We rent automation units to machine shops, where hirers treat them roughly and seldom read instructions.
We need a motorized linear slide with bellows covers, for part loaders and small lifts.

1. Volume is 300 a year. Aim for a purchase price of 4,000 euros.
2. Travel 900 mm at up to 1.6 m/s. Payload 30 kg with the slide level, at 0.3 g, or 5 kg upright. The load's centre of mass lies up to 150 mm above the load face.
3. Our cabinets hold 200 V drives for a 750 W servo motor, 4 A rated and 12 A peak, with a 24 V brake output. An upright load must hold with the power off.
4. Our frames have a seat 170 mm wide, with M6 screws from below in two rows 144 mm apart, at any pitch along the slide.
5. The load face is 75 mm above that seat. Our tooling takes six M8, in two rows 106 mm apart at 65 mm pitch. It may overhang the carriage's sides and one end; at the other end it stops 15 mm past the holes. Off the carriage, nothing may stand above the load face.
6. Over everything: 1,700 mm long, 210 mm wide, 380 mm high, 32 kg.
7. Dry chips and dust, 5 to 40 °C. Chips must fall clear of guides and drive.
8. Lost motion at the carriage no more than 0.2 mm, and resettable in our workshop.
9. Hirers run into the ends. An overrun at full speed and load must stop inside the unit without damage, with the drive working or with power lost.
10. Greasing from outside, with covers and load in place. A cover changed on site in 30 minutes with hand tools, the load staying on.
11. Our cable chain brings the motor's leads to the carriage. Both limits and a home signal leave one fixed end through a five-pole, A-coded M12 socket. A broken wire must stop the axis.
12. The maker should be an ordinary machine builder: machining, sheet metal, welding, printing and assembly in house, with outside suppliers for castings, mouldings, profiles, finishing, electronics and motion parts.

---

**What moves, and how hard**

I allow 11 kg for the carriage with its motor, and 6 kg for the rotor's inertia seen at the carriage. With 30 kg of payload that makes 47 kg. At 0.3 g it needs 47 × 2.94 = 138 N. Upright with 5 kg, the weight is 16 × 9.81 = 157 N, and accelerating 22 kg adds 65 N, so 222 N. Friction comes on top.

The worst event is an overrun: 47 kg at 1.6 m/s carries 60 J. That sizes the stops and the pieces that meet them.

**Where an 84 mm motor can go**

A 750 W motor is about 84 mm square, so it can't lie at an end under a 75 mm load face. It has to ride on the carriage. With its gearbox and adapter it is about 276 mm long. Lying across, it breaks the 210 mm width; lying along, it covers the tooling holes. It stands upright at the end where the tooling stops short, and the top comes to 343 mm.

**Rack rather than screw or belt**

A 20 mm ball screw with 20 mm lead would have to turn at 4,800 rpm, and over about 1,250 mm between bearings it whirls at about 3,000 rpm even with both ends clamped. A belt reaches the speed, but if it breaks, an upright load falls. A pinion on a fixed rack keeps the motor's brake geared to the base.

The helical pinion has 32 teeth and moves 160 mm a turn. With a 5:1 planetary gearbox, 3,000 rpm gives exactly 1.6 m/s. Thrust is 2.39 N m × 5 × 0.95 / 0.0255 m = 445 N rated and 1,335 N peak, against 222 N needed. The 3.2 N m brake holds 3.2 × 5 / 0.0255 = 628 N, four times the upright weight.

The pinion overhangs the gearbox's bearings. Peak tooth forces bend the 20 mm shaft with up to 37 N m at its shoulder, or 47 MPa before the keyseat's notch. Even tripled there, 141 MPa is well under the 300 that quenched and tempered 42CrMo4 endures in repeated bending. So I do without an outer bearing.

**Resetting the mesh**

The gearbox adds 8 arcmin, which is 0.06 mm at the pitch radius. That leaves 0.14 mm for the teeth. Fixed centres would depend on every piece between rack and gearbox, so the gearbox slides 0.5 mm each way in the carriage plate. A screw from the side pushes it toward the rack and backs it against the teeth's separating force; four M6 then clamp it. I set 0.06 mm nominal and allow 0.10.

The rack is one 1,000 mm length, so the travel has no joint. One 6 mm dowel at its middle takes the thrust (1,335 N / 28 mm² = 47 MPa). Steel and aluminium can then grow apart from there: 0.12 mm at the rack's ends for a 20 °C change.

**Guides in a 170 mm width**

Two size 15 rails stand 116 mm apart. Their outer sides come within 2 mm of the cover's folds, and one inner side to about 1 mm from the pinion's tips. Size 20 rails on the same centres would hit the pinion. The four blocks sit 128 mm apart along the slide, beyond the pinion. With the load centred on its holes, a block carries under 300 N against a 7.8 kN dynamic rating. In a 6 kN stop the tall payload puts about 3.3 kN on every block, pressing two down and lifting two. Their static rating is about 16 kN.

An 8 mm bar on each pair of blocks makes up the height to the 18 mm carriage plate. It also carries the grease grooves.

**One extrusion for the base**

The base is 1,476 mm long with a section of about 2,560 mm², so 10.2 kg in 6063-T6. In steel it would weigh about 30 kg and take nearly the whole mass limit. Milled from plate, it would start as a 24 kg blank and lose more than half as chips, which doesn't suit a price of 4,000 euros. An extrusion die gives the T-slots for M6 nuts, the wiring channel and the hollows under the ledges without cutting. The seats carry 0.5 mm of stock, and both rail shoulders and the rack's are milled in one set-up.

**Covers that shed chips outside**

A steel strip over the base would have to pass through the carriage just where the pinion comes down. Pleated bellows leave that way free. Their top folds run out to 0.5 mm from the base's sides, so chips drop beside it. PVC stiffeners slide on the rails and hook under their heads, so the cover neither sags nor lifts when upright. Both ends use the same bought cover, 100 to 1,100 mm long.

The length follows: 12 mm end plate, 100 mm closed cover, 1.5 mm for the sheet that holds it to the carriage and 22 mm buffer stroke at each end, 290 mm of carriage and 939 mm between buffers make 1,500 mm.

**Stopping a hirer's mistake**

With power lost, the brake would have to bite at once to help, so each polyurethane buffer takes all 60 J alone. A plain one 25 mm across and 30 mm long takes 34 J over 12 mm at 6 kN, enough for only 1.2 m/s at full load. Ours is 26 mm across and 55 mm long with a 7.5 mm bore, 1.8 times the urethane: 61 J over 22 mm, still at 6 kN. So long a buffer could buckle, and an 8 mm pin in its bore keeps it straight. The bore is 0.5 mm smaller than the pin, because one moulded to 8 mm could come out loose and let the upper buffer drop off an upright slide. Fully home, it leaves the cover its 100 mm. Each limit switch trips 18.5 mm before the buffer, and there the drive at peak thrust removes 1,335 N × 0.0185 m = 25 J. A solid block with an 8 mm dowel and two M6 takes the blow into a 12 mm thick part of the base.

**How the other pieces are made**

At 300 a year the carriage plate, bars, ends, stop blocks and end plates are milled from 6061-T6. Castings would need tooling and the same faces machined again. Skirts, flag and cover frames are laser-cut DC01 sheet, bent where needed. Motor, gearbox, rails, blocks, ground rack and pinion, covers and buffers are catalogue or supplier items.

**Wiring and grease**

Power, brake and encoder leads end in three plugs behind the motor, for the cable chain. Three slotted optical switches lie in the base's channel. Their leads run to a small board and out through the M12 socket. The outputs are high while the beam is clear, so a broken lead reads as a trip.

Two nipples in each carriage side feed the blocks. A fifth, beside the gearbox and 21 mm outside the first tooling holes, feeds a shoe that greases the pinion's teeth.

**Building it and changing a cover**

Rails, blocks, rack, stops and switches go on the base first. The carriage plate comes down with the gearbox loose in it, along the lean of the teeth. The mesh is set at its tightest place, and the motor follows. The covers thread on from the rail ends, and the end plates close them in. To change a cover, twelve screws come out: eight in the end plate and four in the carriage's sides. At the socket's end, its plug also comes off the board. The load stays on.

**Check against the brief**

- Volume: the processes suit 300 a year. Price: not costed; bought parts and machining have to be priced before release. The extruded base, catalogue drive parts and one cover for both ends serve it.
- Travel: 902 mm between limits as drawn, but not shown to keep 900. The tolerances of switches and flag have to be added up against the 1 mm in hand at each end. Speed: met, 1.6 m/s. Payloads: met on thrust, 222 N of 445 N before friction.
- Drive match: met on 200 V, 750 W, 4 A rated, 12 A peak and the 24 V brake. Whether the drives read a 2,500-line encoder is still to be asked of the buyer. Power-off hold: met, 628 N against 157 N.
- Seat, load face and tooling holes: met, with T-slots 144 mm apart in a 170 mm base, the face at 75 mm and six M8 at 106 × 65 mm. Height off the carriage: met along the base. The end plates stand at the covers' 74 mm, because at 75 mm tooling that reaches past them would rub. Missed at the motor, where the hanging encoder plug stands 13 mm out past the carriage's side. Turned a quarter against the gearbox, it would have 17.5 mm for its 16 with the latch, but the cable chain's half closes round it and must fit in there too. Where the joined plugs can lie has still to be worked out with that half in hand, also for the brake's plug, which stands 0.5 mm out past the side.
- Envelope: met, 1,515 × 191 × 343 mm with socket and push screw. Mass: estimated at 26 kg, perhaps two or three more, against 32; to be weighed.
- Chips and temperature: to be tested. The cover isn't sealed against liquids.
- Lost motion: 0.16 mm from gearbox and teeth by calculation, before any play at the pinion's key; to be tested. The key's fit has to be worked out to stay within the 0.04 mm left. Resetting: met, the gearbox can slide 0.37 mm toward the rack before tooth tips touch roots, which takes up 0.29 mm at the teeth.
- Overrun with the drive working: missed, and to be tested once the carriage's ends are backed. The weak spot is the carriage's end, whose tongue meets the buffer 19 mm below the plate that backs it. At 6 kN its 28 × 8 mm would see 6,000 × 11 / 299 = 221 MPa where it widens, 11 mm above the buffer's middle, and 6061-T6 yields at about 275. That is thin for repeated blows, which also pry at M5 screws only 5 mm above the plate's edge, so a block must back it: under the plate at the near end, and at the far end under the 8 mm bar that already lies there. The near block finds only 14 mm of plate before the gearbox's opening, so how it and its screws can hold 6,000 N × 19 mm = 114 N m has still to be worked out.
- Overrun with power lost: missed for the same reason. Nor is the energy shown to be covered: 61 J in the buffer against 60 J, without help from drive or brake, leaves 1 J on masses that I only allowed. The carriage has to be weighed and the buffer measured at 5 and 40 °C, and a larger buffer drawn if it falls short.
- Greasing: met for the blocks, whose nipples lie 9 mm under the load face, where a 12 mm nozzle needs 6. The fifth nipple leaves room for a 12 mm nozzle between gearbox and tooling; to be tested with a tall load. Cover change: twelve screws, with a spare whose end frames and carriage frame are already fitted; time to be tested.
- Signals: met for the socket and both limits. A broken home wire only reads as a home signal, so there the drive has to check for it. We have to supply a drive program, not shown here, that stops the axis when home reads outside the last 40 mm before the near limit, or when it doesn't clear within 50 mm as homing starts. It is to be tested with the cabinets' drives.

**Not ready for a hirer's overrun**

The blocks behind the carriage's tongues and a place for the joined plugs aren't yet in the model that follows, and they hold up its release.

design.py (build123d, millimetres) builds the pieces and their assembly, and ends with product, the parts list, where each made piece names the folder of its shop programs. Its other words: bodies: what moves as one, the first standing still; joins: how the copies of a body hold; joints: a tree, each at 0 in the pose drawn; stops: copies that meet at the end of a range; couples: gears, screws, belts and cables; cables: drawn only; order: each copy with the way it comes from, and how far; show: about six seconds of the product at work; stands: false if it is held, hung or bolted down; mounted: what a wall, door or bench holds; slings: cloth or cord fast to two bodies; carries: the load of its use; yearly: how many are made in a year; spec: the ratings, loads, sizes and flows of such a product; drives: what moves each axis; tools: tool points with their payload; unit: two parts of one bought reducer or screw; tolerances: datums, sizes and fits that matter, by piece. Part 1 of 2:

FILE: design.py
"""Rack-and-pinion linear slide with bellows: size 170, 900 stroke, 750 W servo, 5:1."""

import math

from build123d import *


# ---- Main sizes: x along the base from the near end, y across, z up from the underside
LENGTH, WIDTH, HEIGHT = 1500, 170, 75
SIDE = WIDTH / 2
END_T = 12
CARRIAGE_X, CARRIAGE_L = 931, 290
STROKE = 900
CLOSED, CRUSH = 101.5, 22  # the least length of a bellows with its frames and the carriage frame's sheet, and the stroke of a buffer
X_MIN = END_T + CLOSED + CRUSH
X_MAX = LENGTH - CARRIAGE_L - X_MIN
OVERRUN = 18.5  # from a limit switch to its buffer
LEAD_IN = 0.5

# ---- Metric screws: pitch, clearance hole, counterbore, head diameter, key
PITCH = {3: 0.5, 4: 0.7, 5: 0.8, 6: 1, 8: 1.25}
CLEAR = {3: 3.4, 4: 4.5, 5: 5.5, 6: 6.6}
CBORE = {3: 6.5, 4: 8, 5: 9.5, 6: 11}
HEAD = {3: 5.5, 4: 7, 5: 8.5, 6: 10}
KEY = {3: 2.5, 4: 3, 5: 4, 6: 5}
TAP_DRILL = {3: 2.5, 4: 3.3, 5: 4.2, 6: 5, 8: 6.8}
RUN_OUT = 3  # drilled depth under a blind thread

# ---- Base extrusion
BASE_H, LEDGE_Y = 28, 66.5  # the ledge reaches in under the deepest folds of the bellows
GROOVE_Z, GROOVE_H, GROOVE_DEEP = 12, 5, 3
FLOOR_Z, FLOOR_T, FOOT_Y = 12, 6, 26
PAD_IN, SHOULDER_H = 47.5, 2.5
VOID, VOID_R = [(63, 11), (78, 11), (78, 24), (70, 24), (63, 17)], 1.5  # under each ledge
RIB_BACK, RIB_FRONT, RIB_SHOULDER_H = -24, -5.5, 5
SLOT_Y, SLOT_MOUTH, SLOT_W, SLOT_LIP, SLOT_H = 72, 6.5, 10.5, 3, 7.5  # T-slots for DIN 562 M6 nuts
SEAT_STOCK, DIE_R = 0.5, 0.5
END_HOLES = [(-57, 10), (-14.5, 17), (36, 7), (57, 10)]
END_CBORE, END_THREAD = 6.5, 16
NUT_WAY, NUT_WAY_H, NUT_WAY_R = 12, 10, 3.5  # the T-slots' nuts slide in through the end plates

# ---- Size 15 profile rails and their ball blocks
RAIL_Y, RAIL_Z, RAIL_W, RAIL_H = 58, 25, 15, 12.5
RAIL_L, RAIL_PITCH, RAIL_HOLES = 1468, 60, 24
RAIL_CBORE, RAIL_CBORE_DEEP, RAIL_THREAD, CAP_D, CAP_T = 7.5, 5.3, 10.5, 7.65, 1.1
RAIL_SHOULDER, RAIL_TOP = RAIL_Y - RAIL_W / 2, RAIL_Z + RAIL_H  # both shoulders are cut in one set-up, and each rail lies against its own
WAIST_DEEP, WAIST_LOW, WAIST_HIGH = 2, 5.5, 8
RAIL_XS = [LENGTH / 2 + (k - (RAIL_HOLES - 1) / 2) * RAIL_PITCH for k in range(RAIL_HOLES)]
BLOCK_W, BLOCK_H, BLOCK_GAP, BLOCK_L, BLOCK_BODY = 34, 24, 4.5, 56.8, 39.8
BLOCK_HOLES, BLOCK_THREAD, BLOCK_PLAY = 26, 6, 0.03
BLOCK_XS = (111, 239)
TOP_PORT_X, TOP_PORT_D, RING_CORD, RING_SEAT = 23.2, 2.5, 1.5, 1.15  # grease port in the top of one end cap, with its O-ring
BLOCK_TOP = RAIL_Z + BLOCK_H

# ---- Helical rack and pinion, 5 mm a tooth
MODULE, TEETH, TOOTH_PITCH, PRESSURE, BACKLASH = 1.5, 32, 5, 20, 0.06
HELIX = math.degrees(math.acos(math.pi * MODULE / TOOTH_PITCH))
LEAN = math.tan(math.radians(HELIX))
FLANK = math.tan(math.radians(PRESSURE)) / math.cos(math.radians(HELIX))
FEED = TEETH * TOOTH_PITCH
PITCH_R = FEED / (2 * math.pi)
DRIVE_X, DRIVE_Y = 62, 22.5
RACK_X, RACK_L, RACK_S, RACK_Z = 167, 1000, 17, 30
RACK_LINE = RACK_S - MODULE
RACK_BACK = DRIVE_Y - PITCH_R - RACK_LINE
RACK_HOLE_Y, RACK_HOLE_PITCH, RACK_HOLE, RACK_CBORE_DEEP, RACK_THREAD = 7, 125, 6, 7, 11.5
RACK_HOLE_XS = [(k + 0.5) * RACK_HOLE_PITCH for k in range(RACK_L // RACK_HOLE_PITCH)]
DOWEL, DOWEL_L, DOWEL_DEEP, DOWEL_PRESS, REAM_STOCK, REAM_SHORT = 6, 24, 10, 0.02, 0.2, 0.5
# One dowel takes the thrust, so that steel and aluminium grow freely from the middle.
# Its hole is drilled and reamed through rack and base together, with the rack screwed down against its shoulder.
DOWEL_X = RACK_L / 2
PINION_W, PINION_L, HUB_D, HUB_R, TOOTH_CHAMFER = 20, 31.5, 36, 1, 1
SHAFT_D, KEY_W, KEY_L, KEY_SEAT, KEYWAY_TO, KEYWAY_R = 20, 6, 25, 3.5, 12.8, 0.5  # DIN 6885 key 6 x 6
WASHER_D, WASHER_T, SINK_D = 30, 5, 13.5
PINION_Z = RACK_Z + (RACK_S - PINION_W) / 2

# ---- Carriage: x from its near end
PLATE_T, CHEEK_T = 18, 8
PLATE_Z = HEIGHT - PLATE_T
WELL_DEEP, WELL_PLAY, WELL_R = 8, 2, 7
WELL_END, WELL_SIDE = 170, 24.5
RECESS_END, RECESS_SIDE, RECESS_DEEP = 126, 70, 2.5
ADJUST = 0.5  # the gearbox slides this far each way to set the backlash
NOTCH_W = 9
LOAD_X, LOAD_PITCH, LOAD_Y = 205, 65, 53
LOAD_HOLES = [(LOAD_X + k * LOAD_PITCH, s * LOAD_Y) for k in (-1, 0, 1) for s in (-1, 1)]
GROUP_PITCH, GROUP_L, GROUP_YS, PLATE_CBORE = 94, 36, (33.5, 66.5), 5.5
RISER_SCREWS = [(LOAD_X + a * GROUP_PITCH / 2 + b * GROUP_L / 2, y) for a in (-1, 1) for b in (-1, 1) for y in GROUP_YS]
BLOCK_SCREWS = [(x + a * BLOCK_HOLES / 2, RAIL_Y + b * BLOCK_HOLES / 2) for x in BLOCK_XS for a in (-1, 1) for b in (-1, 1)]
RISER_X0, RISER_X1, RISER_IN, RISER_OUT = 92, 280, 27, 80
RISER_T, RISER_CBORE, LIP_W, LIP_H = PLATE_Z - BLOCK_TOP, 4.5, 3.5, 3
GUIDE_RIB_W, GUIDE_RIB_H = 3, 2.5  # under the plate: it lies against the rear riser, and the front riser follows its own rail
BRACKET_HOLE = (98, -62)
CHEEK_SCREWS, CHEEK_CBORE, CHEEK_THREAD = [(-76, 67), (0, 62), (44, 62), (76, 67)], 5.2, 11
HEM_Z = BASE_H + 1
RAIL_WAY, RAIL_WAY_TOP, RACK_WAY_TOP, WAY_R = 19, RAIL_TOP + 2.5, RACK_Z + RACK_S + 2, 4.5
SKIRT_T, SKIRT_SCREW_Z, SKIRT_PITCH, EAR_R, SKIRT_THREAD = 1.5, 60.5, 123, 4, 6.5
SKIRT_XS = [CARRIAGE_L / 2 + k * SKIRT_PITCH for k in (-1, 0, 1)]
ADJUSTER_L, ADJUSTER_T, ADJUSTER_H = 44, 10, 17
ADJUSTER_PITCH, ADJUSTER_SCREW_Z, ADJUSTER_THREAD, PUSH_Z, PUSH_L = 28, 64, 9, 70, 35

# ---- Greasing: a nipple in the carriage's side for each block, and one beside the gearbox for the teeth
NIPPLE_H, NIPPLE_THREAD = 3, 6.5
SIDE_NIPPLE_PITCH, SIDE_NIPPLE_Z, SIDE_THREAD, SIDE_DRILL = 58, 66, 8, 12
SIDE_NIPPLE_XS = [CARRIAGE_L / 2 + s * SIDE_NIPPLE_PITCH / 2 for s in (-1, 1)]
GALLERY_Y, GALLERY_W, GALLERY_DEEP = 75, 3, 2
BLOCK_PORT_XS = (BLOCK_XS[0] + TOP_PORT_X, BLOCK_XS[1] - TOP_PORT_X)
GALLERIES = [[(SIDE_NIPPLE_XS[0], GALLERY_Y), (SIDE_NIPPLE_XS[0], RAIL_Y), (BLOCK_PORT_XS[0], RAIL_Y)],
             [(SIDE_NIPPLE_XS[1], GALLERY_Y), (BLOCK_PORT_XS[1], GALLERY_Y), (BLOCK_PORT_XS[1], RAIL_Y)]]
NIPPLE_X, NIPPLE_Y = 119, 18.5  # clear of the load
SHOE_X0, SHOE_X1, SHOE_FRONT, SHOE_STEP, SHOE_BACK = 90, 157, -9, 2, 23.5  # its nose stands 1 from the pinion's tips
SHOE_H, SHOE_ARM_T, SHOE_BORE, SHOE_BORE_DEEP, OUTLET_LEVEL = 24, 8, 4, 21, PINION_Z + PINION_W / 2
SHOE_SCREWS = [(150, -3), (133, 12)]

# ---- Planetary gearbox: z from its mounting face
DRIVE_Z = HEIGHT - WELL_DEEP
RATIO, EFFICIENCY = 5, 0.95
GEAR_SQ, GEAR_R, GEAR_FLANGE, GEAR_CORNER, GEAR_SCALLOP, GEAR_H = 90, 6, 9, 17, 7, 54
GEAR_SPIGOT, GEAR_SPIGOT_H, GEAR_CIRCLE, GEAR_HOLE = 80, 5, 100, 7
GEAR_BOLT, FLANGE_WASHER_T = GEAR_CIRCLE / math.sqrt(2), 1.6
COVER_T, NECK_D, NECK_TOP, NECK_CIRCLE, NECK_THREAD = 10, 82, 91, 60, 12
TIE_OUT, TIE_ACROSS, TIE_DEEP = 40, 21, 2  # the screws of the gearbox's cover, two at each corner
FILLER_D, FILLER_L, FILLER_Y, FILLER_Z, FILLER_FACE = 5, 5, 3, 86, 40
JOURNAL, OUT_BEARING, IN_BEARING = 25, (25, 52, 15), (25, 47, 12)
RING_D, SUN_D, STAGE_Z, STAGE_W = 64, 16, 36, 14
CLAMP_D, CLAMP_Z, CLAMP_H, CLAMP_Y, CLAMP_SEAT, NECK_BORE = 40, 70, 20, 14, 5, 45
CLAMP_SCREW_Z, PORT_D, PORT_FACE = CLAMP_Z + 12, 10, 35
SHOULDER_Z = PINION_Z + PINION_L - DRIVE_Z
SHAFT_END = PINION_Z + 1 - DRIVE_Z
KEY_Z = SHAFT_END + 3
GAP, SPIGOT_PLAY, SEAL_SQUEEZE = 0.03, 0.04, 0.35

# ---- Motor adapter and 80 frame servo motor: the motor's z from its flange face
ADAPTER_SQ, ADAPTER_T, ADAPTER_CORNER = 88, 16, 5
REGISTER_D, REGISTER_H, PILOT_DEEP, ADAPTER_CBORE = 50, 3, 4, 4.5
ADAPTER_Z = DRIVE_Z + NECK_TOP
MOTOR_Z = ADAPTER_Z + ADAPTER_T
MOTOR_SQ, MOTOR_FLANGE, MOTOR_BODY, MOTOR_L = 84, 9, 123, 169
MOTOR_CORNER, SCALLOP_R, SCALLOP_DEEP, FLUTE_Y, FLUTE_W, FLUTE_END = 20, 20, 4.9, 15, 5, 116
CAP_SCALLOP, CAP_SCREW_R, CAP_SCREW_DEEP = 3, 37, 2
MOTOR_SPIGOT, MOTOR_SPIGOT_H, MOTOR_CIRCLE, MOTOR_SHAFT, MOTOR_SHAFT_L = 70, 3, 90, 19, 35  # standard 80 frame face
MOTOR_BOLT, CORNER_R = MOTOR_CIRCLE / math.sqrt(2), (MOTOR_SQ - MOTOR_CORNER) / math.sqrt(2)
STATOR_D, AIR_GAP_D, STATOR_Z, STATOR_L, WINDING = 68, 41, 32, 56, 11
FRONT_BEARING, REAR_BEARING, SHIELD_Z = (20, 47, 14), (15, 35, 11), 103
BRAKE_D, BRAKE_Z, BRAKE_L, ENCODER_D, ENCODER_L = 62, 118, 27, 44, 19
OUTLET_X, OUTLET_Z, OUTLET = -8, 113, (30, 7, 16)
MOTOR_RATED, MOTOR_PEAK, MOTOR_RPM = 2.39, 7.16, 3000
PLUGS = {  # size, and the middle of the wire side, from the middle of the motor's flange
    "power": ((10, 10, 24), (-26, 50, 28)),
    "brake": ((6, 10, 22), (-27, 58, -2)),
    "encoder": ((14, 23, 22), (-22, 64, -43)),
}

# ---- Bellows
FOLDS, FOLD_W = 36, 18
CLOTH_T, CREASE_W, EAR_GAP = 0.3, 1, 0.3
COVER_Y, COVER_Z = SIDE - 0.5, HEIGHT - 1  # the ridges stay clear of a load that overhangs the carriage
COVER_H = COVER_Z - HEM_Z
STIFFENER_T, STIFFENER_IN, HOOK_PLAY = 0.5, 52, 0.4
FRAME_T, WINDOW_Y, WINDOW_Z = 3, 66.5, 57
FRAME_SCREWS, END_FRAME_CBORE, HEAD_RECESS = [(-75.5, 44), (-28, 66), (28, 66), (75.5, 44)], 5, 2.2
CLASP_T, CLASP_L, CLASP_R, CLASP_PLAY, CHEEK_CHAMFER, EAR_SCREW_ZS = 1.5, 7.8, 1.5, 0.1, 1, (38, 50)
CHEEK_Y = SIDE - CLASP_T - CLASP_PLAY
NEAR_X, FAR_X = END_T, CARRIAGE_X + CARRIAGE_L + CLASP_T
NEAR_L, FAR_L = CARRIAGE_X - CLASP_T - NEAR_X, LENGTH - END_T - FAR_X

# ---- End stops
STOP_Y, STOP_L, STOP_W, STOP_H = 32, 56, 26, 39
STOP_SCREW_XS, STOP_CBORE, STOP_THREAD = (-21, -45), 10, FLOOR_Z
STOP_DOWEL, STOP_DOWEL_L, STOP_DOWEL_X, STOP_DOWEL_DEEP, STOP_DOWEL_HOLE = 8, 20, -34, 9, 14
BUFFER_D, BUFFER_L, BUFFER_Z, BUFFER_FORCE = 26, 55, 38, 6000
BUFFER_PIN_L, BUFFER_PIN_IN, BUFFER_PIN_HOLE = 40, 13, 14  # the pin ends short of the buffer when that is pressed home
BUFFER_BORE = 7.5  # before it is stretched over the pin
STRIKER_W, STRIKER_Z = 28, 24  # the tongue of the carriage's end that meets the buffer
STOP_XS = (X_MIN - BUFFER_L, X_MAX + CARRIAGE_L + BUFFER_L)

# ---- Switches, flag and their wiring
CHANNEL_Y = (RIB_BACK - PAD_IN) / 2
FLAG_X, FLAG_L, FLAG_T, FLAG_R, FLAG_LEG, FLAG_TIP = 52, 48, 1.5, 1.5, 23, 19.5  # it keeps the beam cut until the buffer is pressed home
FLAG_SCREWS = [(FLAG_X - 8, -52), (FLAG_X + 8, -52)]
HOME_OFFSET = 40
NEAR_TRIP, FAR_TRIP = X_MIN + OVERRUN + FLAG_X - FLAG_L / 2, X_MAX - OVERRUN + FLAG_X + FLAG_L / 2
SWITCH_XS = (NEAR_TRIP, NEAR_TRIP + HOME_OFFSET, FAR_TRIP)
SWITCH_W, SWITCH_H, SWITCH_FORK, SWITCH_SLOT, SWITCH_FOOT, SWITCH_HOLES, SWITCH_HOLE_X = 13.4, 12, 6, 6, 2.5, 8, -6.5
CLIP_XS, CLIP_T, SMALL_THREAD = (380, 620, 860, 1240, 1360), 4, FLOOR_T
BOARD_X, BOARD_L, BOARD_W, BOARD_T, BOARD_HOLE, SPACER_H = 1436, 92, 21, 1.6, 3.2, 4
BOARD_HOLE_XS = (-41.5, 41.5)
BOARD_Z = FLOOR_Z + SPACER_H
HEADER_XS, OUT_HEADER_X, HEADER_PITCH, HEADER_PIN, HEADER_H = (-8, -32, -20), 32, 2.5, 0.95, 9.8  # JST XH
SOCKET_Z, SOCKET_THREAD, SOCKET_PITCH, SOCKET_IN = 38, 16, 1.5, 10  # M12 A-coded, IEC 61076-2-101

UP = (Align.CENTER, Align.CENTER, Align.MIN)
DOWN = (Align.CENTER, Align.CENTER, Align.MAX)


def level(z):
    return Plane.XY.offset(z)


def tapped(size, depth):
    """A blind thread and the tap drill's hole under it."""
    Hole(size / 2, depth)
    Hole(TAP_DRILL[size] / 2, depth + RUN_OUT)


def lead_in(d):
    """The chamfer at the mouth of a bore that opens upward."""
    Cone(d / 2, d / 2 + LEAD_IN, LEAD_IN, align=DOWN, mode=Mode.SUBTRACT)


def reamed(d, depth):
    """A blind dowel hole that opens upward, and the drill's hole under it."""
    Hole(d / 2, depth)
    Hole((round(d) - REAM_STOCK) / 2, depth + REAM_SHORT)
    lead_in(round(d))


def sunk_head(deep):
    Cylinder(3.2, deep, align=UP, mode=Mode.SUBTRACT)
    Cylinder(2.7, deep + 0.5, align=UP)
    with Locations((0, 0, 1)):
        Box(3.2, 0.8, deep, align=UP, mode=Mode.SUBTRACT)
        Box(0.8, 3.2, deep, align=UP, mode=Mode.SUBTRACT)


def on_face(points, x, way):
    """Places (y, z) on a face across the slide at x that looks along way."""
    return [Plane((x, y, z), z_dir=(way, 0, 0)).location for y, z in points]


def on_side(points, y, way):
    """Places (x, z) on a side face at y that looks along way."""
    return [Plane((x, y, z), z_dir=(0, way, 0)).location for x, z in points]


def square(pitch):
    return [(a * pitch / 2, b * pitch / 2) for a, b in ((1, 1), (-1, 1), (-1, -1), (1, -1))]


def octagon(across, corner):
    a, b = across / 2, across / 2 - corner
    return [(a, -b), (a, b), (b, a), (-b, a), (-a, b), (-a, -b), (-b, -a), (b, -a)]


def rounded_outline(plane, outline):
    """A sketch from corners (u, v, radius)."""
    with BuildSketch(plane) as sketch:
        Polygon(*[p[:2] for p in outline], align=None)
        for u, v, r in outline:
            if r:
                fillet(sketch.vertices().sort_by_distance((u, v, 0))[0], r)
    return sketch.sketch


# ================================================================ base

def base_section():
    """The extrusion's outline (y, z), with stock on the seats of rails and rack."""
    def slot(y):
        half = [(SLOT_MOUTH, 0), (SLOT_MOUTH, SLOT_LIP), (SLOT_W, SLOT_LIP), (SLOT_W, SLOT_H)]
        return [(y - w / 2, z) for w, z in half] + [(y + w / 2, z) for w, z in reversed(half)]

    seat, shoulder, web = RAIL_Z + SEAT_STOCK, RAIL_SHOULDER + SEAT_STOCK, FLOOR_Z - FLOOR_T
    flank = [(SIDE, 0), (SIDE, GROOVE_Z), (SIDE - GROOVE_DEEP, GROOVE_Z), (SIDE - GROOVE_DEEP, GROOVE_Z + GROOVE_H),
             (SIDE, GROOVE_Z + GROOVE_H), (SIDE, BASE_H), (LEDGE_Y - SEAT_STOCK, BASE_H), (LEDGE_Y - SEAT_STOCK, seat),
             (shoulder, seat), (shoulder, RAIL_Z + SHOULDER_H), (PAD_IN, RAIL_Z + SHOULDER_H), (PAD_IN, FLOOR_Z)]
    rib = [(RIB_FRONT, FLOOR_Z), (RIB_FRONT, RACK_Z + SEAT_STOCK), (RACK_BACK + SEAT_STOCK, RACK_Z + SEAT_STOCK),
           (RACK_BACK + SEAT_STOCK, RACK_Z + RIB_SHOULDER_H), (RIB_BACK, RACK_Z + RIB_SHOULDER_H), (RIB_BACK, FLOOR_Z)]
    under = [*slot(-SLOT_Y), (-PAD_IN, 0), (-PAD_IN, web), (FOOT_Y, web), (FOOT_Y, 0), *slot(SLOT_Y)]
    return [*under, *flank, *rib, *[(-y, z) for y, z in reversed(flank)]]


VOIDS = [[(s * y, z, VOID_R) for y, z in VOID[::s]] for s in (1, -1)]
RAIL_SCREWS = [(x, s * RAIL_Y) for s in (1, -1) for x in RAIL_XS]
RACK_SCREWS = [(RACK_X + x, RACK_BACK + RACK_HOLE_Y) for x in RACK_HOLE_XS]
RACK_DOWEL = (RACK_X + DOWEL_X, RACK_BACK + RACK_HOLE_Y)
STOP_SCREWS = [(start + way * x, STOP_Y) for start, way in zip(STOP_XS, (1, -1)) for x in STOP_SCREW_XS]
STOP_DOWELS = [(start + way * STOP_DOWEL_X, STOP_Y) for start, way in zip(STOP_XS, (1, -1))]
SWITCH_SCREWS = [(x + SWITCH_HOLE_X, CHANNEL_Y + s * SWITCH_HOLES / 2) for x in SWITCH_XS for s in (-1, 1)]
CLIP_SCREWS = [(x, CHANNEL_Y + 7) for x in CLIP_XS]
BOARD_SCREWS = [(BOARD_X + x, CHANNEL_Y) for x in BOARD_HOLE_XS]


def make_base():
    with BuildPart() as base:
        with BuildSketch(Plane.YZ.offset(END_T)) as section:
            Polygon(*base_section(), align=None)
            fillet(section.vertices(), DIE_R)
        extrude(amount=LENGTH - 2 * END_T)
        for void in VOIDS:
            extrude(rounded_outline(Plane.YZ, void), amount=LENGTH, mode=Mode.SUBTRACT)
        # Milled seats of the rails and the rack
        seat = LEDGE_Y - RAIL_SHOULDER
        with BuildSketch(Plane.YZ):
            for y, z, w in ((RAIL_SHOULDER, RAIL_Z, seat), (-LEDGE_Y, RAIL_Z, seat), (RACK_BACK, RACK_Z, 20)):
                with Locations((y, z)):
                    Rectangle(w, 10, align=Align.MIN)
        extrude(amount=LENGTH, mode=Mode.SUBTRACT)
        with Locations(level(RAIL_Z)), Locations(*RAIL_SCREWS):
            tapped(4, RAIL_THREAD)
        with Locations(level(RACK_Z)):
            with Locations(*RACK_SCREWS):
                tapped(5, RACK_THREAD)
            with Locations(RACK_DOWEL):
                reamed(DOWEL - DOWEL_PRESS, DOWEL_DEEP)
        with Locations(level(FLOOR_Z)):
            with Locations(*STOP_SCREWS):
                Hole(3, STOP_THREAD)
            with Locations(*STOP_DOWELS):
                Hole((STOP_DOWEL - DOWEL_PRESS) / 2, FLOOR_Z)
                lead_in(STOP_DOWEL)
            with Locations(*SWITCH_SCREWS, *CLIP_SCREWS, *BOARD_SCREWS):
                Hole(1.5, SMALL_THREAD)
        with Locations(*on_face(END_HOLES, END_T, -1), *on_face(END_HOLES, LENGTH - END_T, 1)):
            tapped(6, END_THREAD)
    return base.part


def end_plate(way, socket):
    """Its inner face lies at x = 0, its outer face along way."""
    with BuildPart() as plate:
        with BuildSketch(Plane.YZ):
            Rectangle(WIDTH, COVER_Z, align=(Align.CENTER, Align.MIN))  # as low as the bellows, clear of a load that reaches past
            with Locations((-SLOT_Y, 0), (SLOT_Y, 0)):
                RectangleRounded(NUT_WAY, 2 * NUT_WAY_H, NUT_WAY_R, mode=Mode.SUBTRACT)
        extrude(amount=way * END_T)
        with Locations(*on_face(END_HOLES, way * END_T, way)):
            CounterBoreHole(CLEAR[6] / 2, CBORE[6] / 2, END_CBORE)
        with Locations(*on_face(FRAME_SCREWS, way * END_T, way)):
            CounterBoreHole(CLEAR[3] / 2, CBORE[3] / 2, END_FRAME_CBORE)
        if socket:
            with Locations(*on_face([(CHANNEL_Y, SOCKET_Z)], way * END_T, way)):
                Hole(SOCKET_THREAD / 2)
    return plate.part


def make_near_end_plate():
    return end_plate(-1, socket=False)


def make_far_end_plate():
    return end_plate(1, socket=True)


def make_stop_block():
    """The buffer stands on its face at x = 0. A dowel takes the blow, and two screws keep the block from tipping."""
    with BuildPart() as block:
        Box(STOP_L, STOP_W, STOP_H, align=(Align.MAX, Align.CENTER, Align.MIN))
        with Locations(*[(x, 0, STOP_H) for x in STOP_SCREW_XS]):
            CounterBoreHole(CLEAR[6] / 2, CBORE[6] / 2, STOP_CBORE)
        with Locations(Plane((STOP_DOWEL_X, 0, 0), z_dir=(0, 0, -1))):
            reamed(STOP_DOWEL + DOWEL_PRESS, STOP_DOWEL_HOLE)
        with Locations(*on_face([(0, BUFFER_Z - FLOOR_Z)], 0, 1)):
            reamed(STOP_DOWEL - DOWEL_PRESS, BUFFER_PIN_HOLE)
    return block.part


def make_buffer():
    with BuildPart() as buffer:
        Cylinder(BUFFER_D / 2, BUFFER_L, align=UP)
        fillet(buffer.edges().sort_by(Axis.Z)[-1], 2)
        Hole(BUFFER_BORE / 2)
        # Drawn as it sits, stretched over the pin that keeps it straight
        Cylinder((STOP_DOWEL - DOWEL_PRESS) / 2, BUFFER_PIN_L - BUFFER_PIN_IN, align=UP, mode=Mode.SUBTRACT)
    return buffer.part


# ================================================================ guides

def rail_section(play):
    half = [(RAIL_W / 2 - 0.5, 0), (RAIL_W / 2, 0.5), (RAIL_W / 2, WAIST_LOW - WAIST_DEEP), (RAIL_W / 2 - WAIST_DEEP, WAIST_LOW),
            (RAIL_W / 2 - WAIST_DEEP, WAIST_HIGH), (RAIL_W / 2, WAIST_HIGH + WAIST_DEEP), (RAIL_W / 2, RAIL_H - 1), (RAIL_W / 2 - 1, RAIL_H)]
    with BuildSketch(Plane.YZ) as section:
        Polygon(*half, *[(-y, z) for y, z in reversed(half)], align=None)
        if play:
            offset(amount=play, kind=Kind.INTERSECTION)
    return section.sketch


def make_rail():
    with BuildPart() as rail:
        extrude(rail_section(0), amount=RAIL_L / 2, both=True)
        with Locations(level(RAIL_H)), GridLocations(RAIL_PITCH, 0, RAIL_HOLES, 1):
            CounterBoreHole(CLEAR[4] / 2, RAIL_CBORE / 2, RAIL_CBORE_DEEP, RAIL_H)
    return rail.part


def make_rail_cap():
    with BuildPart() as cap:
        Cylinder(CAP_D / 2, CAP_T, align=DOWN)
    return cap.part


def make_guide_block():
    with BuildPart() as block:
        with Locations(level(BLOCK_GAP)):
            Box(BLOCK_BODY, BLOCK_W, BLOCK_H - BLOCK_GAP, align=UP)
            Box(BLOCK_L - 3, BLOCK_W - 1, BLOCK_H - BLOCK_GAP - 0.1, align=UP)  # ball returns
            Box(BLOCK_L, BLOCK_W - 2, BLOCK_H - BLOCK_GAP - 1.5, align=UP)  # end seals
        with Locations((TOP_PORT_X, 0, BLOCK_H)):  # the grease runs down to the rail and the balls
            CounterBoreHole(TOP_PORT_D / 2, TOP_PORT_D / 2 + RING_CORD + 0.3, RING_SEAT)
        extrude(rail_section(BLOCK_PLAY), amount=BLOCK_L, both=True, mode=Mode.SUBTRACT)
        with Locations(level(BLOCK_H)), Locations(*square(BLOCK_HOLES)):
            Hole(2, BLOCK_THREAD)
    return block.part


def make_block_o_ring():
    with BuildPart() as ring:
        Torus((TOP_PORT_D + RING_CORD) / 2, RING_CORD / 2)
    return ring.part


# ================================================================ rack and pinion, bought with ground teeth

def make_rack():
    """Its back lies at y = 0, its underside at z = 0. The teeth are right-handed."""
    def half_gap(y):
        return TOOTH_PITCH / 4 + (y - RACK_LINE) * FLANK

    root, over = RACK_LINE - 1.25 * MODULE, RACK_S + 0.5
    with BuildPart() as rack:
        Box(RACK_L, RACK_S, RACK_S, align=Align.MIN)
        with BuildSketch():
            with Locations((RACK_L / 2 + LEAN * RACK_S / 2, 0)), GridLocations(TOOTH_PITCH, 0, RACK_L // TOOTH_PITCH + 2, 1):
                Polygon((-half_gap(root), root), (half_gap(root), root), (half_gap(over), over), (-half_gap(over), over), align=None)
        extrude(amount=math.hypot(RACK_S, LEAN * RACK_S), dir=(-LEAN, 0, 1), mode=Mode.SUBTRACT)
        with Locations(*[(x, RACK_HOLE_Y, RACK_S) for x in RACK_HOLE_XS]):
            CounterBoreHole(RACK_HOLE / 2, CBORE[5] / 2, RACK_CBORE_DEEP, RACK_S)
        with Locations((DOWEL_X, RACK_HOLE_Y, RACK_S)):
            Hole(DOWEL / 2, RACK_S)
            lead_in(DOWEL)
    return rack.part


TIP_R, ROOT_R = PITCH_R + MODULE, PITCH_R - 1.25 * MODULE
TWIST = math.degrees(PINION_W * LEAN / PITCH_R)
# The pinion is turned so that a tooth stands in the nearest gap of the rack
MESH_TURN = TWIST / 2 - 360 / FEED * ((CARRIAGE_X + DRIVE_X - RACK_X) % TOOTH_PITCH - TOOTH_PITCH / 2)


def pinion_section():
    """The involute teeth across the axis, one of them on +x."""
    base_r = PITCH_R * math.cos(math.atan(FLANK))

    def involute(r):
        a = math.acos(min(base_r / r, 1))
        return math.tan(a) - a

    def point(r, side):
        a = side * ((TOOTH_PITCH / 2 - BACKLASH) / (2 * PITCH_R) + involute(PITCH_R) - involute(r))
        return r * math.cos(a), r * math.sin(a)

    radii = [ROOT_R + (TIP_R - ROOT_R) * k / 6 for k in range(7)]
    with BuildSketch() as tooth:
        with BuildLine():
            for side in (-1, 1):
                Spline(*[point(r, side) for r in radii])
                Line((0, 0), point(ROOT_R, side))
            RadiusArc(point(TIP_R, -1), point(TIP_R, 1), -TIP_R)
        make_face()
    with BuildSketch() as section:
        Circle(ROOT_R)
        with PolarLocations(0, TEETH):
            add(tooth.sketch)
    return section.face()


def make_pinion():
    """Left-hand teeth from z = 0, chamfered to slide into mesh, and the hub above them; a puller grips behind the teeth."""
    with BuildPart() as pinion:
        add(Solid.extrude_linear_with_rotation(pinion_section(), (0, 0, 0), (0, 0, PINION_W), -TWIST))
        with BuildSketch(Plane.XZ):
            Polygon((TIP_R - TOOTH_CHAMFER - 1, -1), (TIP_R + 1, -1), (TIP_R + 1, TOOTH_CHAMFER + 1), align=None)
        revolve(axis=Axis.Z, mode=Mode.SUBTRACT)
        hub = [(0, PINION_W - HUB_R, 0), (HUB_D / 2 + 2 * HUB_R, PINION_W - HUB_R, 0), (HUB_D / 2 + 2 * HUB_R, PINION_W, 0), (HUB_D / 2, PINION_W, HUB_R),
               (HUB_D / 2, PINION_L, 0), (0, PINION_L, 0)]
        revolve(rounded_outline(Plane.XZ, hub), axis=Axis.Z)
        chamfer(pinion.edges().group_by(Axis.Z)[-1], LEAD_IN)
        with Locations(level(PINION_L)):
            Hole(SHAFT_D / 2)
            lead_in(SHAFT_D)
        with BuildSketch():
            RectangleRounded(KEYWAY_TO, KEY_W, KEYWAY_R, align=(Align.MIN, Align.CENTER))
        extrude(amount=PINION_L, mode=Mode.SUBTRACT)
    return pinion.part


def make_end_washer():
    """It bears on the pinion at z = 0; the countersink takes an ISO 10642 M6."""
    with BuildPart() as washer:
        Cylinder(WASHER_D / 2, WASHER_T, align=UP)
        chamfer(washer.edges().sort_by(Axis.Z)[-1], LEAD_IN)
        with Locations(level(WASHER_T)):
            CounterSinkHole(CLEAR[6] / 2, SINK_D / 2, counter_sink_angle=90)
    return washer.part


def key_outline(play):
    with BuildSketch(Plane.YZ.offset(SHAFT_D / 2 - KEY_SEAT)) as outline:
        with Locations((0, KEY_Z + KEY_L / 2)):
            SlotOverall(KEY_L - play, KEY_W - play, rotation=90)
    return outline.sketch


def make_key():
    with BuildPart() as key:
        extrude(key_outline(0.02), amount=KEY_W)
        chamfer(key.edges().group_by(Axis.X)[-1], 0.3)
    return key.part


# ================================================================ carriage

GEAR_SCREWS = [(DRIVE_X + x, DRIVE_Y + y) for x, y in square(GEAR_BOLT)]
PLATE_SCREWS = [(x, s * y) for s in (-1, 1) for x, y in RISER_SCREWS]
ADJUSTER_SCREWS = [(DRIVE_X + s * ADJUSTER_PITCH / 2, ADJUSTER_SCREW_Z) for s in (-1, 1)]
SIDE_PORTS = [p for s in (1, -1) for p in on_side([(x, SIDE_NIPPLE_Z) for x in SIDE_NIPPLE_XS], s * SIDE, s)]
OPENING_D = GEAR_SPIGOT + 0.1
WELL_HALF = GEAR_SQ / 2 + WELL_PLAY
WELL_X0, WELL_X1, WELL_BACK = DRIVE_X - WELL_HALF, DRIVE_X + WELL_HALF, DRIVE_Y + WELL_HALF
WELL = [(WELL_X0, -WELL_SIDE), (WELL_END, -WELL_SIDE), (WELL_END, WELL_SIDE), (WELL_X1, WELL_SIDE), (WELL_X1, WELL_BACK), (WELL_X0, WELL_BACK)]
RECESS = [(WELL_X0, -RECESS_SIDE), (RECESS_END, -RECESS_SIDE), (RECESS_END, 0), (WELL_X0, 0)]


def make_carriage_plate():
    with BuildPart() as plate:
        with Locations((CARRIAGE_L / 2, 0, PLATE_Z)):
            Box(CARRIAGE_L - 2 * CHEEK_T, WIDTH, PLATE_T, align=UP)
        with Locations((CARRIAGE_L / 2, RISER_IN - GUIDE_RIB_W / 2, PLATE_Z)):
            Box(CARRIAGE_L - 2 * CHEEK_T, GUIDE_RIB_W, GUIDE_RIB_H, align=DOWN)
        # The gearbox's well, and the seat of a cable-chain bracket in front of it
        for outline, deep in ((WELL, WELL_DEEP), (RECESS, RECESS_DEEP)):
            with BuildSketch(level(HEIGHT)) as pocket:
                Polygon(*outline, align=None)
                fillet(pocket.vertices(), WELL_R)
            extrude(amount=-deep, mode=Mode.SUBTRACT)
        with Locations((DRIVE_X, SIDE, HEIGHT)):  # way for the push screw
            Box(NOTCH_W, 2 * (SIDE - WELL_BACK) + 2, WELL_DEEP, align=DOWN, mode=Mode.SUBTRACT)
        with BuildSketch(level(DRIVE_Z)):  # the gearbox's spigot slides across this opening
            with Locations((DRIVE_X, DRIVE_Y)):
                SlotCenterToCenter(2 * ADJUST, OPENING_D, rotation=90)
        extrude(amount=PLATE_Z - GUIDE_RIB_H - DRIVE_Z, mode=Mode.SUBTRACT)
        chamfer(plate.faces().filter_by(Plane.XY).filter_by_position(Axis.Z, DRIVE_Z - 1, DRIVE_Z + 1)[0].inner_wires()[0].edges(), LEAD_IN)
        with Locations(level(HEIGHT)):
            with Locations(*PLATE_SCREWS):
                CounterBoreHole(CLEAR[5] / 2, CBORE[5] / 2, PLATE_CBORE, PLATE_T)
            with Locations(*LOAD_HOLES):
                Hole(4, PLATE_T)
            with Locations(*GEAR_SCREWS, (NIPPLE_X, NIPPLE_Y)):
                Hole(3, PLATE_T)
            with Locations(*FLAG_SCREWS, BRACKET_HOLE):
                Hole(2, PLATE_T)
            with Locations(*SHOE_SCREWS):
                Hole(CLEAR[4] / 2, PLATE_T)
        with Locations(*SIDE_PORTS):
            Hole(3, SIDE_THREAD)
            Hole(TAP_DRILL[6] / 2, SIDE_DRILL)
        with Locations(*[(x, s * GALLERY_Y, PLATE_Z) for s in (-1, 1) for x in SIDE_NIPPLE_XS]):
            Cylinder(GALLERY_W / 2, SIDE_NIPPLE_Z - PLATE_Z, align=UP, mode=Mode.SUBTRACT)
        with Locations(*on_face(CHEEK_SCREWS, CHEEK_T, -1), *on_face(CHEEK_SCREWS, CARRIAGE_L - CHEEK_T, 1)):
            tapped(5, CHEEK_THREAD)
        with Locations(*[p for s in (-1, 1) for p in on_side([(x, SKIRT_SCREW_Z) for x in SKIRT_XS], s * SIDE, s)]):
            tapped(3, SKIRT_THREAD)
        with Locations(*on_side(ADJUSTER_SCREWS, SIDE, 1)):
            tapped(5, ADJUSTER_THREAD)
    return plate.part


def make_rear_riser():
    """The bar between two guide blocks and the plate; its lip lies against the blocks.

    Two grooves in its top, closed by the plate on flange sealant, lead the grease to the blocks."""
    with BuildPart() as bar:
        middle = (RISER_X0 + RISER_X1) / 2
        with Locations((middle, (RISER_IN + RISER_OUT) / 2, BLOCK_TOP)):
            Box(RISER_X1 - RISER_X0, RISER_OUT - RISER_IN, RISER_T, align=UP)
        with Locations((middle, RAIL_Y - BLOCK_W / 2 - LIP_W / 2, BLOCK_TOP)):
            Box(RISER_X1 - RISER_X0, LIP_W, LIP_H, align=DOWN)
        with Locations(level(PLATE_Z)):
            with Locations(*BLOCK_SCREWS):
                CounterBoreHole(CLEAR[4] / 2, CBORE[4] / 2, RISER_CBORE, RISER_T)
            with Locations(*RISER_SCREWS):
                Hole(2.5, RISER_T)
            with Locations(*[(x, RAIL_Y) for x in BLOCK_PORT_XS]):
                Hole(TOP_PORT_D / 2, RISER_T)
        with BuildSketch(level(PLATE_Z)):
            for gallery in GALLERIES:
                for a, b in zip(gallery, gallery[1:]):
                    SlotCenterPoint((Vector(a) + Vector(b)) / 2, b, GALLERY_W)
        extrude(amount=-GALLERY_DEEP, mode=Mode.SUBTRACT)
    return bar.part


def make_front_riser():
    with BuildPart() as bar:
        add(mirror(make_rear_riser(), Plane.XZ, mode=Mode.PRIVATE))
    return bar.part


def cheek_outline():
    """(y, z, corner radius) round the carriage's end: a way for the front rail, the leads and the rack, the striker, and a way for the rear rail."""
    out, y0, y1 = RAIL_Y + RAIL_WAY / 2, STOP_Y - STRIKER_W / 2, STOP_Y + STRIKER_W / 2
    under = [(-out, HEM_Z, 0), (-out, RACK_WAY_TOP, WAY_R), (y0, RACK_WAY_TOP, WAY_R), (y0, STRIKER_Z, WAY_R),
             (y1, STRIKER_Z, WAY_R), (y1, RAIL_WAY_TOP, WAY_R), (out, RAIL_WAY_TOP, WAY_R), (out, HEM_Z, 0)]
    return [(-CHEEK_Y, HEM_Z, 0), *under, (CHEEK_Y, HEM_Z, 0), (CHEEK_Y, HEIGHT, 0), (-CHEEK_Y, HEIGHT, 0)]


def ear_screws(x, y):
    """Places of the screws that hold a carriage frame from both sides."""
    return [p for s in (-1, 1) for p in on_side([(x, z) for z in EAR_SCREW_ZS], s * y, s)]


def carriage_end(way):
    """It lies against the carriage plate at x = 0, its outer face along way."""
    with BuildPart() as cheek:
        extrude(rounded_outline(Plane.YZ, cheek_outline()), amount=way * CHEEK_T, dir=(1, 0, 0))
        upright = cheek.edges().filter_by(Axis.Z).group_by(Axis.X)[-1 if way > 0 else 0].sort_by(Axis.Y)
        chamfer([upright[0], upright[-1]], CHEEK_CHAMFER)
        with Locations(*on_face(CHEEK_SCREWS, way * CHEEK_T, way)):
            CounterBoreHole(CLEAR[5] / 2, CBORE[5] / 2, CHEEK_CBORE)
        with Locations(*on_face(FRAME_SCREWS, way * CHEEK_T, way)):
            Hole(CBORE[3] / 2, HEAD_RECESS)
        with Locations(*ear_screws(way * CHEEK_T / 2, CHEEK_Y)):
            tapped(3, SKIRT_THREAD)
    return cheek.part


def make_near_carriage_end():
    return carriage_end(-1)


def make_far_carriage_end():
    return carriage_end(1)


def skirt_outline():
    half, top = CARRIAGE_L / 2 - CHEEK_T, SKIRT_SCREW_Z + EAR_R
    ears = [p for k in (1, 0, -1) for x in [k * SKIRT_PITCH]
            for p in ((x + EAR_R, PLATE_Z, 0), (x + EAR_R, top, EAR_R - 0.5), (x - EAR_R, top, EAR_R - 0.5), (x - EAR_R, PLATE_Z, 0))]
    return [(-half, HEM_Z, 1), (half, HEM_Z, 1), (half, PLATE_Z, 0), *ears, (-half, PLATE_Z, 0)]


def make_skirt():
    """It lies against the carriage's side at y = 0."""
    with BuildPart() as skirt:
        extrude(rounded_outline(Plane.XZ, skirt_outline()), amount=SKIRT_T)
        with Locations(*on_side([(k * SKIRT_PITCH, SKIRT_SCREW_Z) for k in (-1, 0, 1)], 0, 1)):
            Hole(CLEAR[3] / 2)
    return skirt.part


def make_adjusting_block():
    """It lies against the carriage's side at y = 0, its top at z = 0."""
    with BuildPart() as block:
        Box(ADJUSTER_L, ADJUSTER_T, ADJUSTER_H, align=(Align.CENTER, Align.MIN, Align.MAX))
        with Locations(*on_side([(x - DRIVE_X, z - HEIGHT) for x, z in ADJUSTER_SCREWS], ADJUSTER_T, 1)):
            CounterBoreHole(CLEAR[5] / 2, CBORE[5] / 2, CHEEK_CBORE)
        with Locations(*on_side([(0, PUSH_Z - HEIGHT)], ADJUSTER_T, 1)):
            Hole(2.5)
    return block.part


def make_flag():
    """The leg lies under the carriage plate at z = 0, the blade hangs at y = 0."""
    drop = PLATE_Z - FLAG_TIP
    with BuildPart() as flag:
        with BuildSketch(Plane.YZ) as side:
            Polygon((-FLAG_LEG, 0), (-FLAG_LEG, -FLAG_T), (-FLAG_T / 2, -FLAG_T), (-FLAG_T / 2, -drop), (FLAG_T / 2, -drop), (FLAG_T / 2, 0), align=None)
            fillet(side.vertices().sort_by_distance((-FLAG_T / 2, -FLAG_T, 0))[0], FLAG_R)
            fillet(side.vertices().sort_by_distance((FLAG_T / 2, 0, 0))[0], FLAG_R + FLAG_T)
        extrude(amount=FLAG_L / 2, both=True)
        with Locations(*[(x - FLAG_X, y - CHANNEL_Y) for x, y in FLAG_SCREWS]):
            Hole(CLEAR[4] / 2, FLAG_T)
    return flag.part


def shoe_outline():
    low, arm = PLATE_Z - SHOE_H, PLATE_Z - SHOE_ARM_T
    return [(SHOE_STEP, low), (SHOE_BACK, low), (SHOE_BACK, PLATE_Z), (SHOE_FRONT, PLATE_Z), (SHOE_FRONT, arm), (SHOE_STEP, arm)]


def make_grease_shoe():
    """Under the plate, on flange sealant: it lays the grease on the pinion's teeth, which carry it along the whole rack."""
    with BuildPart() as shoe:
        with BuildSketch(Plane.YZ.offset(SHOE_X0)):
            Polygon(*shoe_outline(), align=None)
        extrude(amount=SHOE_X1 - SHOE_X0)
        with Locations(level(PLATE_Z)):
            with Locations(*SHOE_SCREWS):
                tapped(4, SHOE_ARM_T)
            with Locations((NIPPLE_X, NIPPLE_Y)):
                Hole(SHOE_BORE / 2, SHOE_BORE_DEEP)
        with Locations(*on_face([(NIPPLE_Y, OUTLET_LEVEL)], SHOE_X0, -1)):
            Hole(GALLERY_W / 2, NIPPLE_X - SHOE_X0)
    return shoe.part


def make_grease_nipple():
    """DIN 3405 A, M6."""
    with BuildPart() as nipple:
        with BuildSketch():
            RegularPolygon(3.5, 6, major_radius=False)
        extrude(amount=NIPPLE_H)
        Cylinder(3, NIPPLE_THREAD, align=DOWN)
        with Locations(level(NIPPLE_H)):
            CounterSinkHole(0.9, 3, counter_sink_angle=120)
    return nipple.part


# ================================================================ gearbox, bought

def gearbox_section():
    """Its corners are cut off, and scalloped for the flange's screws."""
    with BuildSketch() as section:
        Polygon(*octagon(GEAR_SQ, GEAR_CORNER), align=None)
        with Locations(*square(GEAR_BOLT)):
            Circle(GEAR_SCALLOP, mode=Mode.SUBTRACT)
        fillet(section.vertices(), 1)
    return section.sketch


def make_gearbox_housing():
    with BuildPart() as housing:
        with BuildSketch():
            RectangleRounded(GEAR_SQ, GEAR_SQ, GEAR_R)
        extrude(amount=GEAR_FLANGE)
        extrude(gearbox_section(), amount=GEAR_H)
        Cylinder(GEAR_SPIGOT / 2, GEAR_SPIGOT_H, align=DOWN)
        chamfer(housing.edges().group_by(Axis.Z)[0], LEAD_IN)
        Hole(OUT_BEARING[1] / 2)
        with Locations(level(GEAR_H)):
            Hole(RING_D / 2, GEAR_H - STAGE_Z + 6)
        with Locations(*square(GEAR_BOLT)):
            Hole(GEAR_HOLE / 2)
    return housing.part


def make_gearbox_neck():
    with BuildPart() as neck:
        extrude(level(GEAR_H) * gearbox_section(), amount=COVER_T)
        with Locations(level(GEAR_H + COVER_T)):
            Cylinder(NECK_D / 2, NECK_TOP - GEAR_H - COVER_T, align=UP)
        with Locations(level(GEAR_H + COVER_T - TIE_DEEP)), PolarLocations(TIE_OUT, 4), GridLocations(0, 2 * TIE_ACROSS, 1, 2):
            sunk_head(TIE_DEEP)
        with Locations(level(NECK_TOP)):
            Cylinder((REGISTER_D - SPIGOT_PLAY) / 2, REGISTER_H, align=UP)
        chamfer(neck.edges().group_by(Axis.Z)[-1], LEAD_IN)
        Hole(NECK_BORE / 2, NECK_TOP + REGISTER_H)
        with Locations(level(GEAR_H)):
            Cylinder(IN_BEARING[1] / 2, IN_BEARING[2] + 2, align=UP, mode=Mode.SUBTRACT)
        with Locations(level(NECK_TOP)), Locations(*ADAPTER_SCREWS):
            Hole(2, NECK_THREAD)
        with Locations(*on_face([(CLAMP_Y, CLAMP_SCREW_Z)], -PORT_FACE, -1)):  # port for the clamp screw's key
            Cylinder(PORT_D / 2 + 2, 10, align=UP, mode=Mode.SUBTRACT)
            Cylinder(PORT_D / 2, PORT_FACE, align=DOWN, mode=Mode.SUBTRACT)
        with Locations(*on_face([(FILLER_Y, FILLER_Z)], -FILLER_FACE, -1)):
            Cylinder(FILLER_D - 1, 2, align=UP, mode=Mode.SUBTRACT)
            Cylinder(FILLER_D / 2, FILLER_L + 1, align=DOWN, mode=Mode.SUBTRACT)
    return neck.part


def make_gearbox_filler():
    with BuildPart() as filler:
        Cylinder(FILLER_D - 1.5, 2, align=UP)
        chamfer(filler.edges().sort_by(Axis.Z)[-1], LEAD_IN)
        Cylinder(FILLER_D / 2, FILLER_L, align=DOWN)
        with BuildSketch(level(2)):
            RegularPolygon(1.5, 6, major_radius=False)
        extrude(amount=-2, mode=Mode.SUBTRACT)
    return filler.part


def make_port_plug():
    with BuildPart() as plug:
        Cylinder(PORT_D / 2 + 1.5, 2.5, align=UP)
        fillet(plug.edges().sort_by(Axis.Z)[-1], 1)
        Cylinder(PORT_D / 2 + 0.02, 5, align=DOWN)
    return plug.part


def make_gearbox_output():
    planet_d = (RING_D - SUN_D) / 2
    with BuildPart() as output:
        with BuildSketch(Plane.XZ):
            Polygon((0, SHAFT_END), (SHAFT_D / 2 - LEAD_IN, SHAFT_END), (SHAFT_D / 2, SHAFT_END + LEAD_IN), (SHAFT_D / 2, SHOULDER_Z),
                    (JOURNAL / 2, SHOULDER_Z), (JOURNAL / 2, STAGE_Z - 6), (16, STAGE_Z - 6), (16, STAGE_Z - 5), (RING_D / 2 - 3, STAGE_Z - 5),
                    (RING_D / 2 - 3, STAGE_Z - 0.5), (0, STAGE_Z - 0.5), align=None)
        revolve(axis=Axis.Z)
        with Locations(level(STAGE_Z)), PolarLocations((RING_D + SUN_D) / 4, 3):
            Cylinder(planet_d / 2 - 0.2, STAGE_W, align=UP)
            with Locations((0, 0, -1)):
                Cylinder(4, STAGE_W + 3, align=UP)
        extrude(key_outline(0), amount=KEY_W, mode=Mode.SUBTRACT)
        with Locations(level(SHAFT_END)):
            Cylinder(3, 16, align=UP, mode=Mode.SUBTRACT)
    return output.part


def make_gearbox_sun():
    top = CLAMP_Z + CLAMP_H
    with BuildPart() as sun:
        with BuildSketch(Plane.XZ):
            Polygon((0, STAGE_Z), (SUN_D / 2 - 0.2, STAGE_Z), (SUN_D / 2 - 0.2, GEAR_H), (JOURNAL / 2, GEAR_H), (JOURNAL / 2, CLAMP_Z - 2), (15, CLAMP_Z - 2),
                    (15, CLAMP_Z), (CLAMP_D / 2, CLAMP_Z), (CLAMP_D / 2, top), (0, top), align=None)
        revolve(axis=Axis.Z)
        with Locations(level(top)):
            Hole(MOTOR_SHAFT / 2, CLAMP_H - 1)
            lead_in(MOTOR_SHAFT)
            Box(1.5, CLAMP_D, CLAMP_H - 2, align=(Align.CENTER, Align.MIN, Align.MAX), mode=Mode.SUBTRACT)
        with Locations(*on_face([(CLAMP_Y, CLAMP_SCREW_Z)], -CLAMP_SEAT, -1)):
            CounterBoreHole(CLEAR[5] / 2, 4.5, 0.001, CLAMP_SEAT)
            Cylinder(4.5, CLAMP_D, align=UP, mode=Mode.SUBTRACT)
            Cylinder(2.5, CLAMP_D, align=DOWN, mode=Mode.SUBTRACT)
    return sun.part

def ball_bearing(bore, outside, width):
    ring, middle = (outside - bore) / 8, (outside + bore) / 4
    with BuildPart() as bearing:
        with BuildSketch():
            Circle(outside / 2)
            Circle(outside / 2 - ring, mode=Mode.SUBTRACT)
            Circle(bore / 2 + ring)
            Circle(bore / 2 + GAP, mode=Mode.SUBTRACT)
        extrude(amount=width)
        with Locations(level(width / 2)), PolarLocations(middle, 8):
            Sphere(1.25 * ring)
    return bearing.part


def make_gearbox_output_bearing():
    return ball_bearing(*OUT_BEARING)


def make_gearbox_input_bearing():
    return ball_bearing(*IN_BEARING)


def make_gearbox_seal():
    r0, r1 = JOURNAL / 2 - SEAL_SQUEEZE, OUT_BEARING[1] / 2 + SEAL_SQUEEZE
    with BuildPart() as seal:
        with BuildSketch(Plane.XZ):
            Polygon((r0 + 1, 0), (r1, 0), (r1, 3.5), (r1 - 2, 3.5), (r1 - 2, 1.5), (r0 + 3, 1.5), (r0 + 2, 3.2), (r0, 2.8), align=None)
        revolve(axis=Axis.Z)
    return seal.part


# ================================================================ motor adapter

ADAPTER_SCREWS = [(a * NECK_CIRCLE / 2, b * NECK_CIRCLE / 2) for a, b in ((1, 0), (0, 1), (-1, 0), (0, -1))]
MOTOR_SCREWS = square(MOTOR_BOLT)


def make_motor_adapter():
    with BuildPart() as adapter:
        with BuildSketch():
            Polygon(*octagon(ADAPTER_SQ, ADAPTER_CORNER), align=None)
        extrude(amount=ADAPTER_T)
        with Locations(Plane.XY.rotated((180, 0, 0))):  # register on the gearbox's neck
            Hole(REGISTER_D / 2)
            lead_in(REGISTER_D)
        with Locations(level(ADAPTER_T)):  # pilot of the motor
            Hole(MOTOR_SPIGOT / 2, PILOT_DEEP)
            lead_in(MOTOR_SPIGOT)
            with Locations(*MOTOR_SCREWS):
                Hole(2.5)
        with Locations(level(ADAPTER_T - PILOT_DEEP)), Locations(*ADAPTER_SCREWS):
            CounterBoreHole(CLEAR[4] / 2, CBORE[4] / 2, ADAPTER_CBORE)
    return adapter.part


# ================================================================ motor, bought

def make_motor_housing():
    with BuildPart() as housing:
        with BuildSketch(level(MOTOR_FLANGE)):
            Polygon(*octagon(MOTOR_SQ, MOTOR_CORNER), align=None)
            with PolarLocations(CORNER_R - SCALLOP_DEEP + SCALLOP_R, 4, 45):
                Circle(SCALLOP_R, mode=Mode.SUBTRACT)
        extrude(amount=MOTOR_BODY - MOTOR_FLANGE)
        with BuildSketch(level(MOTOR_FLANGE)):
            with PolarLocations(MOTOR_SQ / 2, 4), Locations((0, -FLUTE_Y), (0, FLUTE_Y)):
                RectangleRounded(FLUTE_W, FLUTE_W, 1.5)
        extrude(amount=FLUTE_END - MOTOR_FLANGE, mode=Mode.SUBTRACT)
        with BuildSketch():
            RectangleRounded(MOTOR_SQ, MOTOR_SQ, 4)
            with Locations(*MOTOR_SCREWS):
                Circle(3, mode=Mode.SUBTRACT)
        extrude(amount=MOTOR_FLANGE)
        Cylinder(MOTOR_SPIGOT / 2 - SPIGOT_PLAY / 2, MOTOR_SPIGOT_H, align=DOWN)
        chamfer(housing.edges().group_by(Axis.Z)[0], LEAD_IN)
        with BuildSketch(Plane.XZ):
            front, rear = FRONT_BEARING, REAR_BEARING
            Polygon((0, -MOTOR_SPIGOT_H), (11, -MOTOR_SPIGOT_H), (11, 1), (front[1] / 2, 1), (front[1] / 2, 1 + front[2]), (STATOR_D / 2, 1 + front[2]),
                    (STATOR_D / 2, SHIELD_Z), (rear[1] / 2, SHIELD_Z), (rear[1] / 2, SHIELD_Z + rear[2]), (11, SHIELD_Z + rear[2]), (11, BRAKE_Z),
                    (STATOR_D / 2, BRAKE_Z), (STATOR_D / 2, MOTOR_BODY), (0, MOTOR_BODY), align=None)
        revolve(axis=Axis.Z, mode=Mode.SUBTRACT)
        with Locations((OUTLET_X, MOTOR_SQ / 2 + OUTLET[1] / 2 - 1.25, OUTLET_Z)):  # outlet of the leads
            Box(OUTLET[0], OUTLET[1] + 2.5, OUTLET[2])
    return housing.part


def make_motor_cover():
    with BuildPart() as cover:
        with BuildSketch(level(MOTOR_BODY)) as outline:
            Polygon(*octagon(MOTOR_SQ, MOTOR_CORNER), align=None)
            with PolarLocations(CORNER_R - CAP_SCALLOP + SCALLOP_R, 4, 45):
                Circle(SCALLOP_R, mode=Mode.SUBTRACT)
            fillet(outline.vertices(), 2.5)
        extrude(amount=MOTOR_L - MOTOR_BODY)
        fillet(cover.edges().group_by(Axis.Z)[-1], 1.5)
        chamfer(cover.edges().group_by(Axis.Z)[0], 0.8)
        with Locations(level(MOTOR_BODY)):
            Cylinder(STATOR_D / 2, MOTOR_L - MOTOR_BODY - 3, align=UP, mode=Mode.SUBTRACT)
        with Locations(level(MOTOR_L - CAP_SCREW_DEEP)), PolarLocations(CAP_SCREW_R, 4, 45):
            sunk_head(CAP_SCREW_DEEP)
    return cover.part


def make_motor_stator():
    """Laminations with their winding heads."""
    with BuildPart() as stator:
        with Locations(level(STATOR_Z + STATOR_L / 2)):
            Cylinder(STATOR_D / 2 - 3, STATOR_L + 2 * WINDING)
            Cylinder(AIR_GAP_D / 2 + 2, STATOR_L + 2 * WINDING, mode=Mode.SUBTRACT)
            fillet(stator.edges().filter_by(GeomType.CIRCLE), 3.5)
            Cylinder(STATOR_D / 2, STATOR_L)
            Hole(AIR_GAP_D / 2)
    return stator.part


def make_motor_rotor():
    front, rear, magnets = FRONT_BEARING, REAR_BEARING, AIR_GAP_D / 2 - 0.6
    tail = BRAKE_Z + BRAKE_L
    with BuildPart() as rotor:
        with BuildSketch(Plane.XZ):
            Polygon((0, -MOTOR_SHAFT_L), (MOTOR_SHAFT / 2 - LEAD_IN, -MOTOR_SHAFT_L), (MOTOR_SHAFT / 2, LEAD_IN - MOTOR_SHAFT_L), (MOTOR_SHAFT / 2, -2),
                    (front[0] / 2, -2), (front[0] / 2, 1 + front[2] + GAP), (12.5, 1 + front[2] + GAP), (12.5, STATOR_Z), (magnets, STATOR_Z),
                    (magnets, STATOR_Z + STATOR_L), (9.5, STATOR_Z + STATOR_L), (9.5, SHIELD_Z - GAP), (rear[0] / 2, SHIELD_Z - GAP), (rear[0] / 2, tail - 1),
                    (4, tail - 1), (4, tail + ENCODER_L - 5), (0, tail + ENCODER_L - 5), align=None)
        revolve(axis=Axis.Z)
        with Locations(level(BRAKE_Z + 4.1)):  # brake disc
            Cylinder(BRAKE_D / 2 - 6, 3.8, align=UP)
        with Locations(level(tail + 7)):  # code disc
            Cylinder(ENCODER_D / 2 - 5, 1, align=UP)
    return rotor.part


def make_motor_front_bearing():
    return ball_bearing(*FRONT_BEARING)


def make_motor_rear_bearing():
    return ball_bearing(*REAR_BEARING)
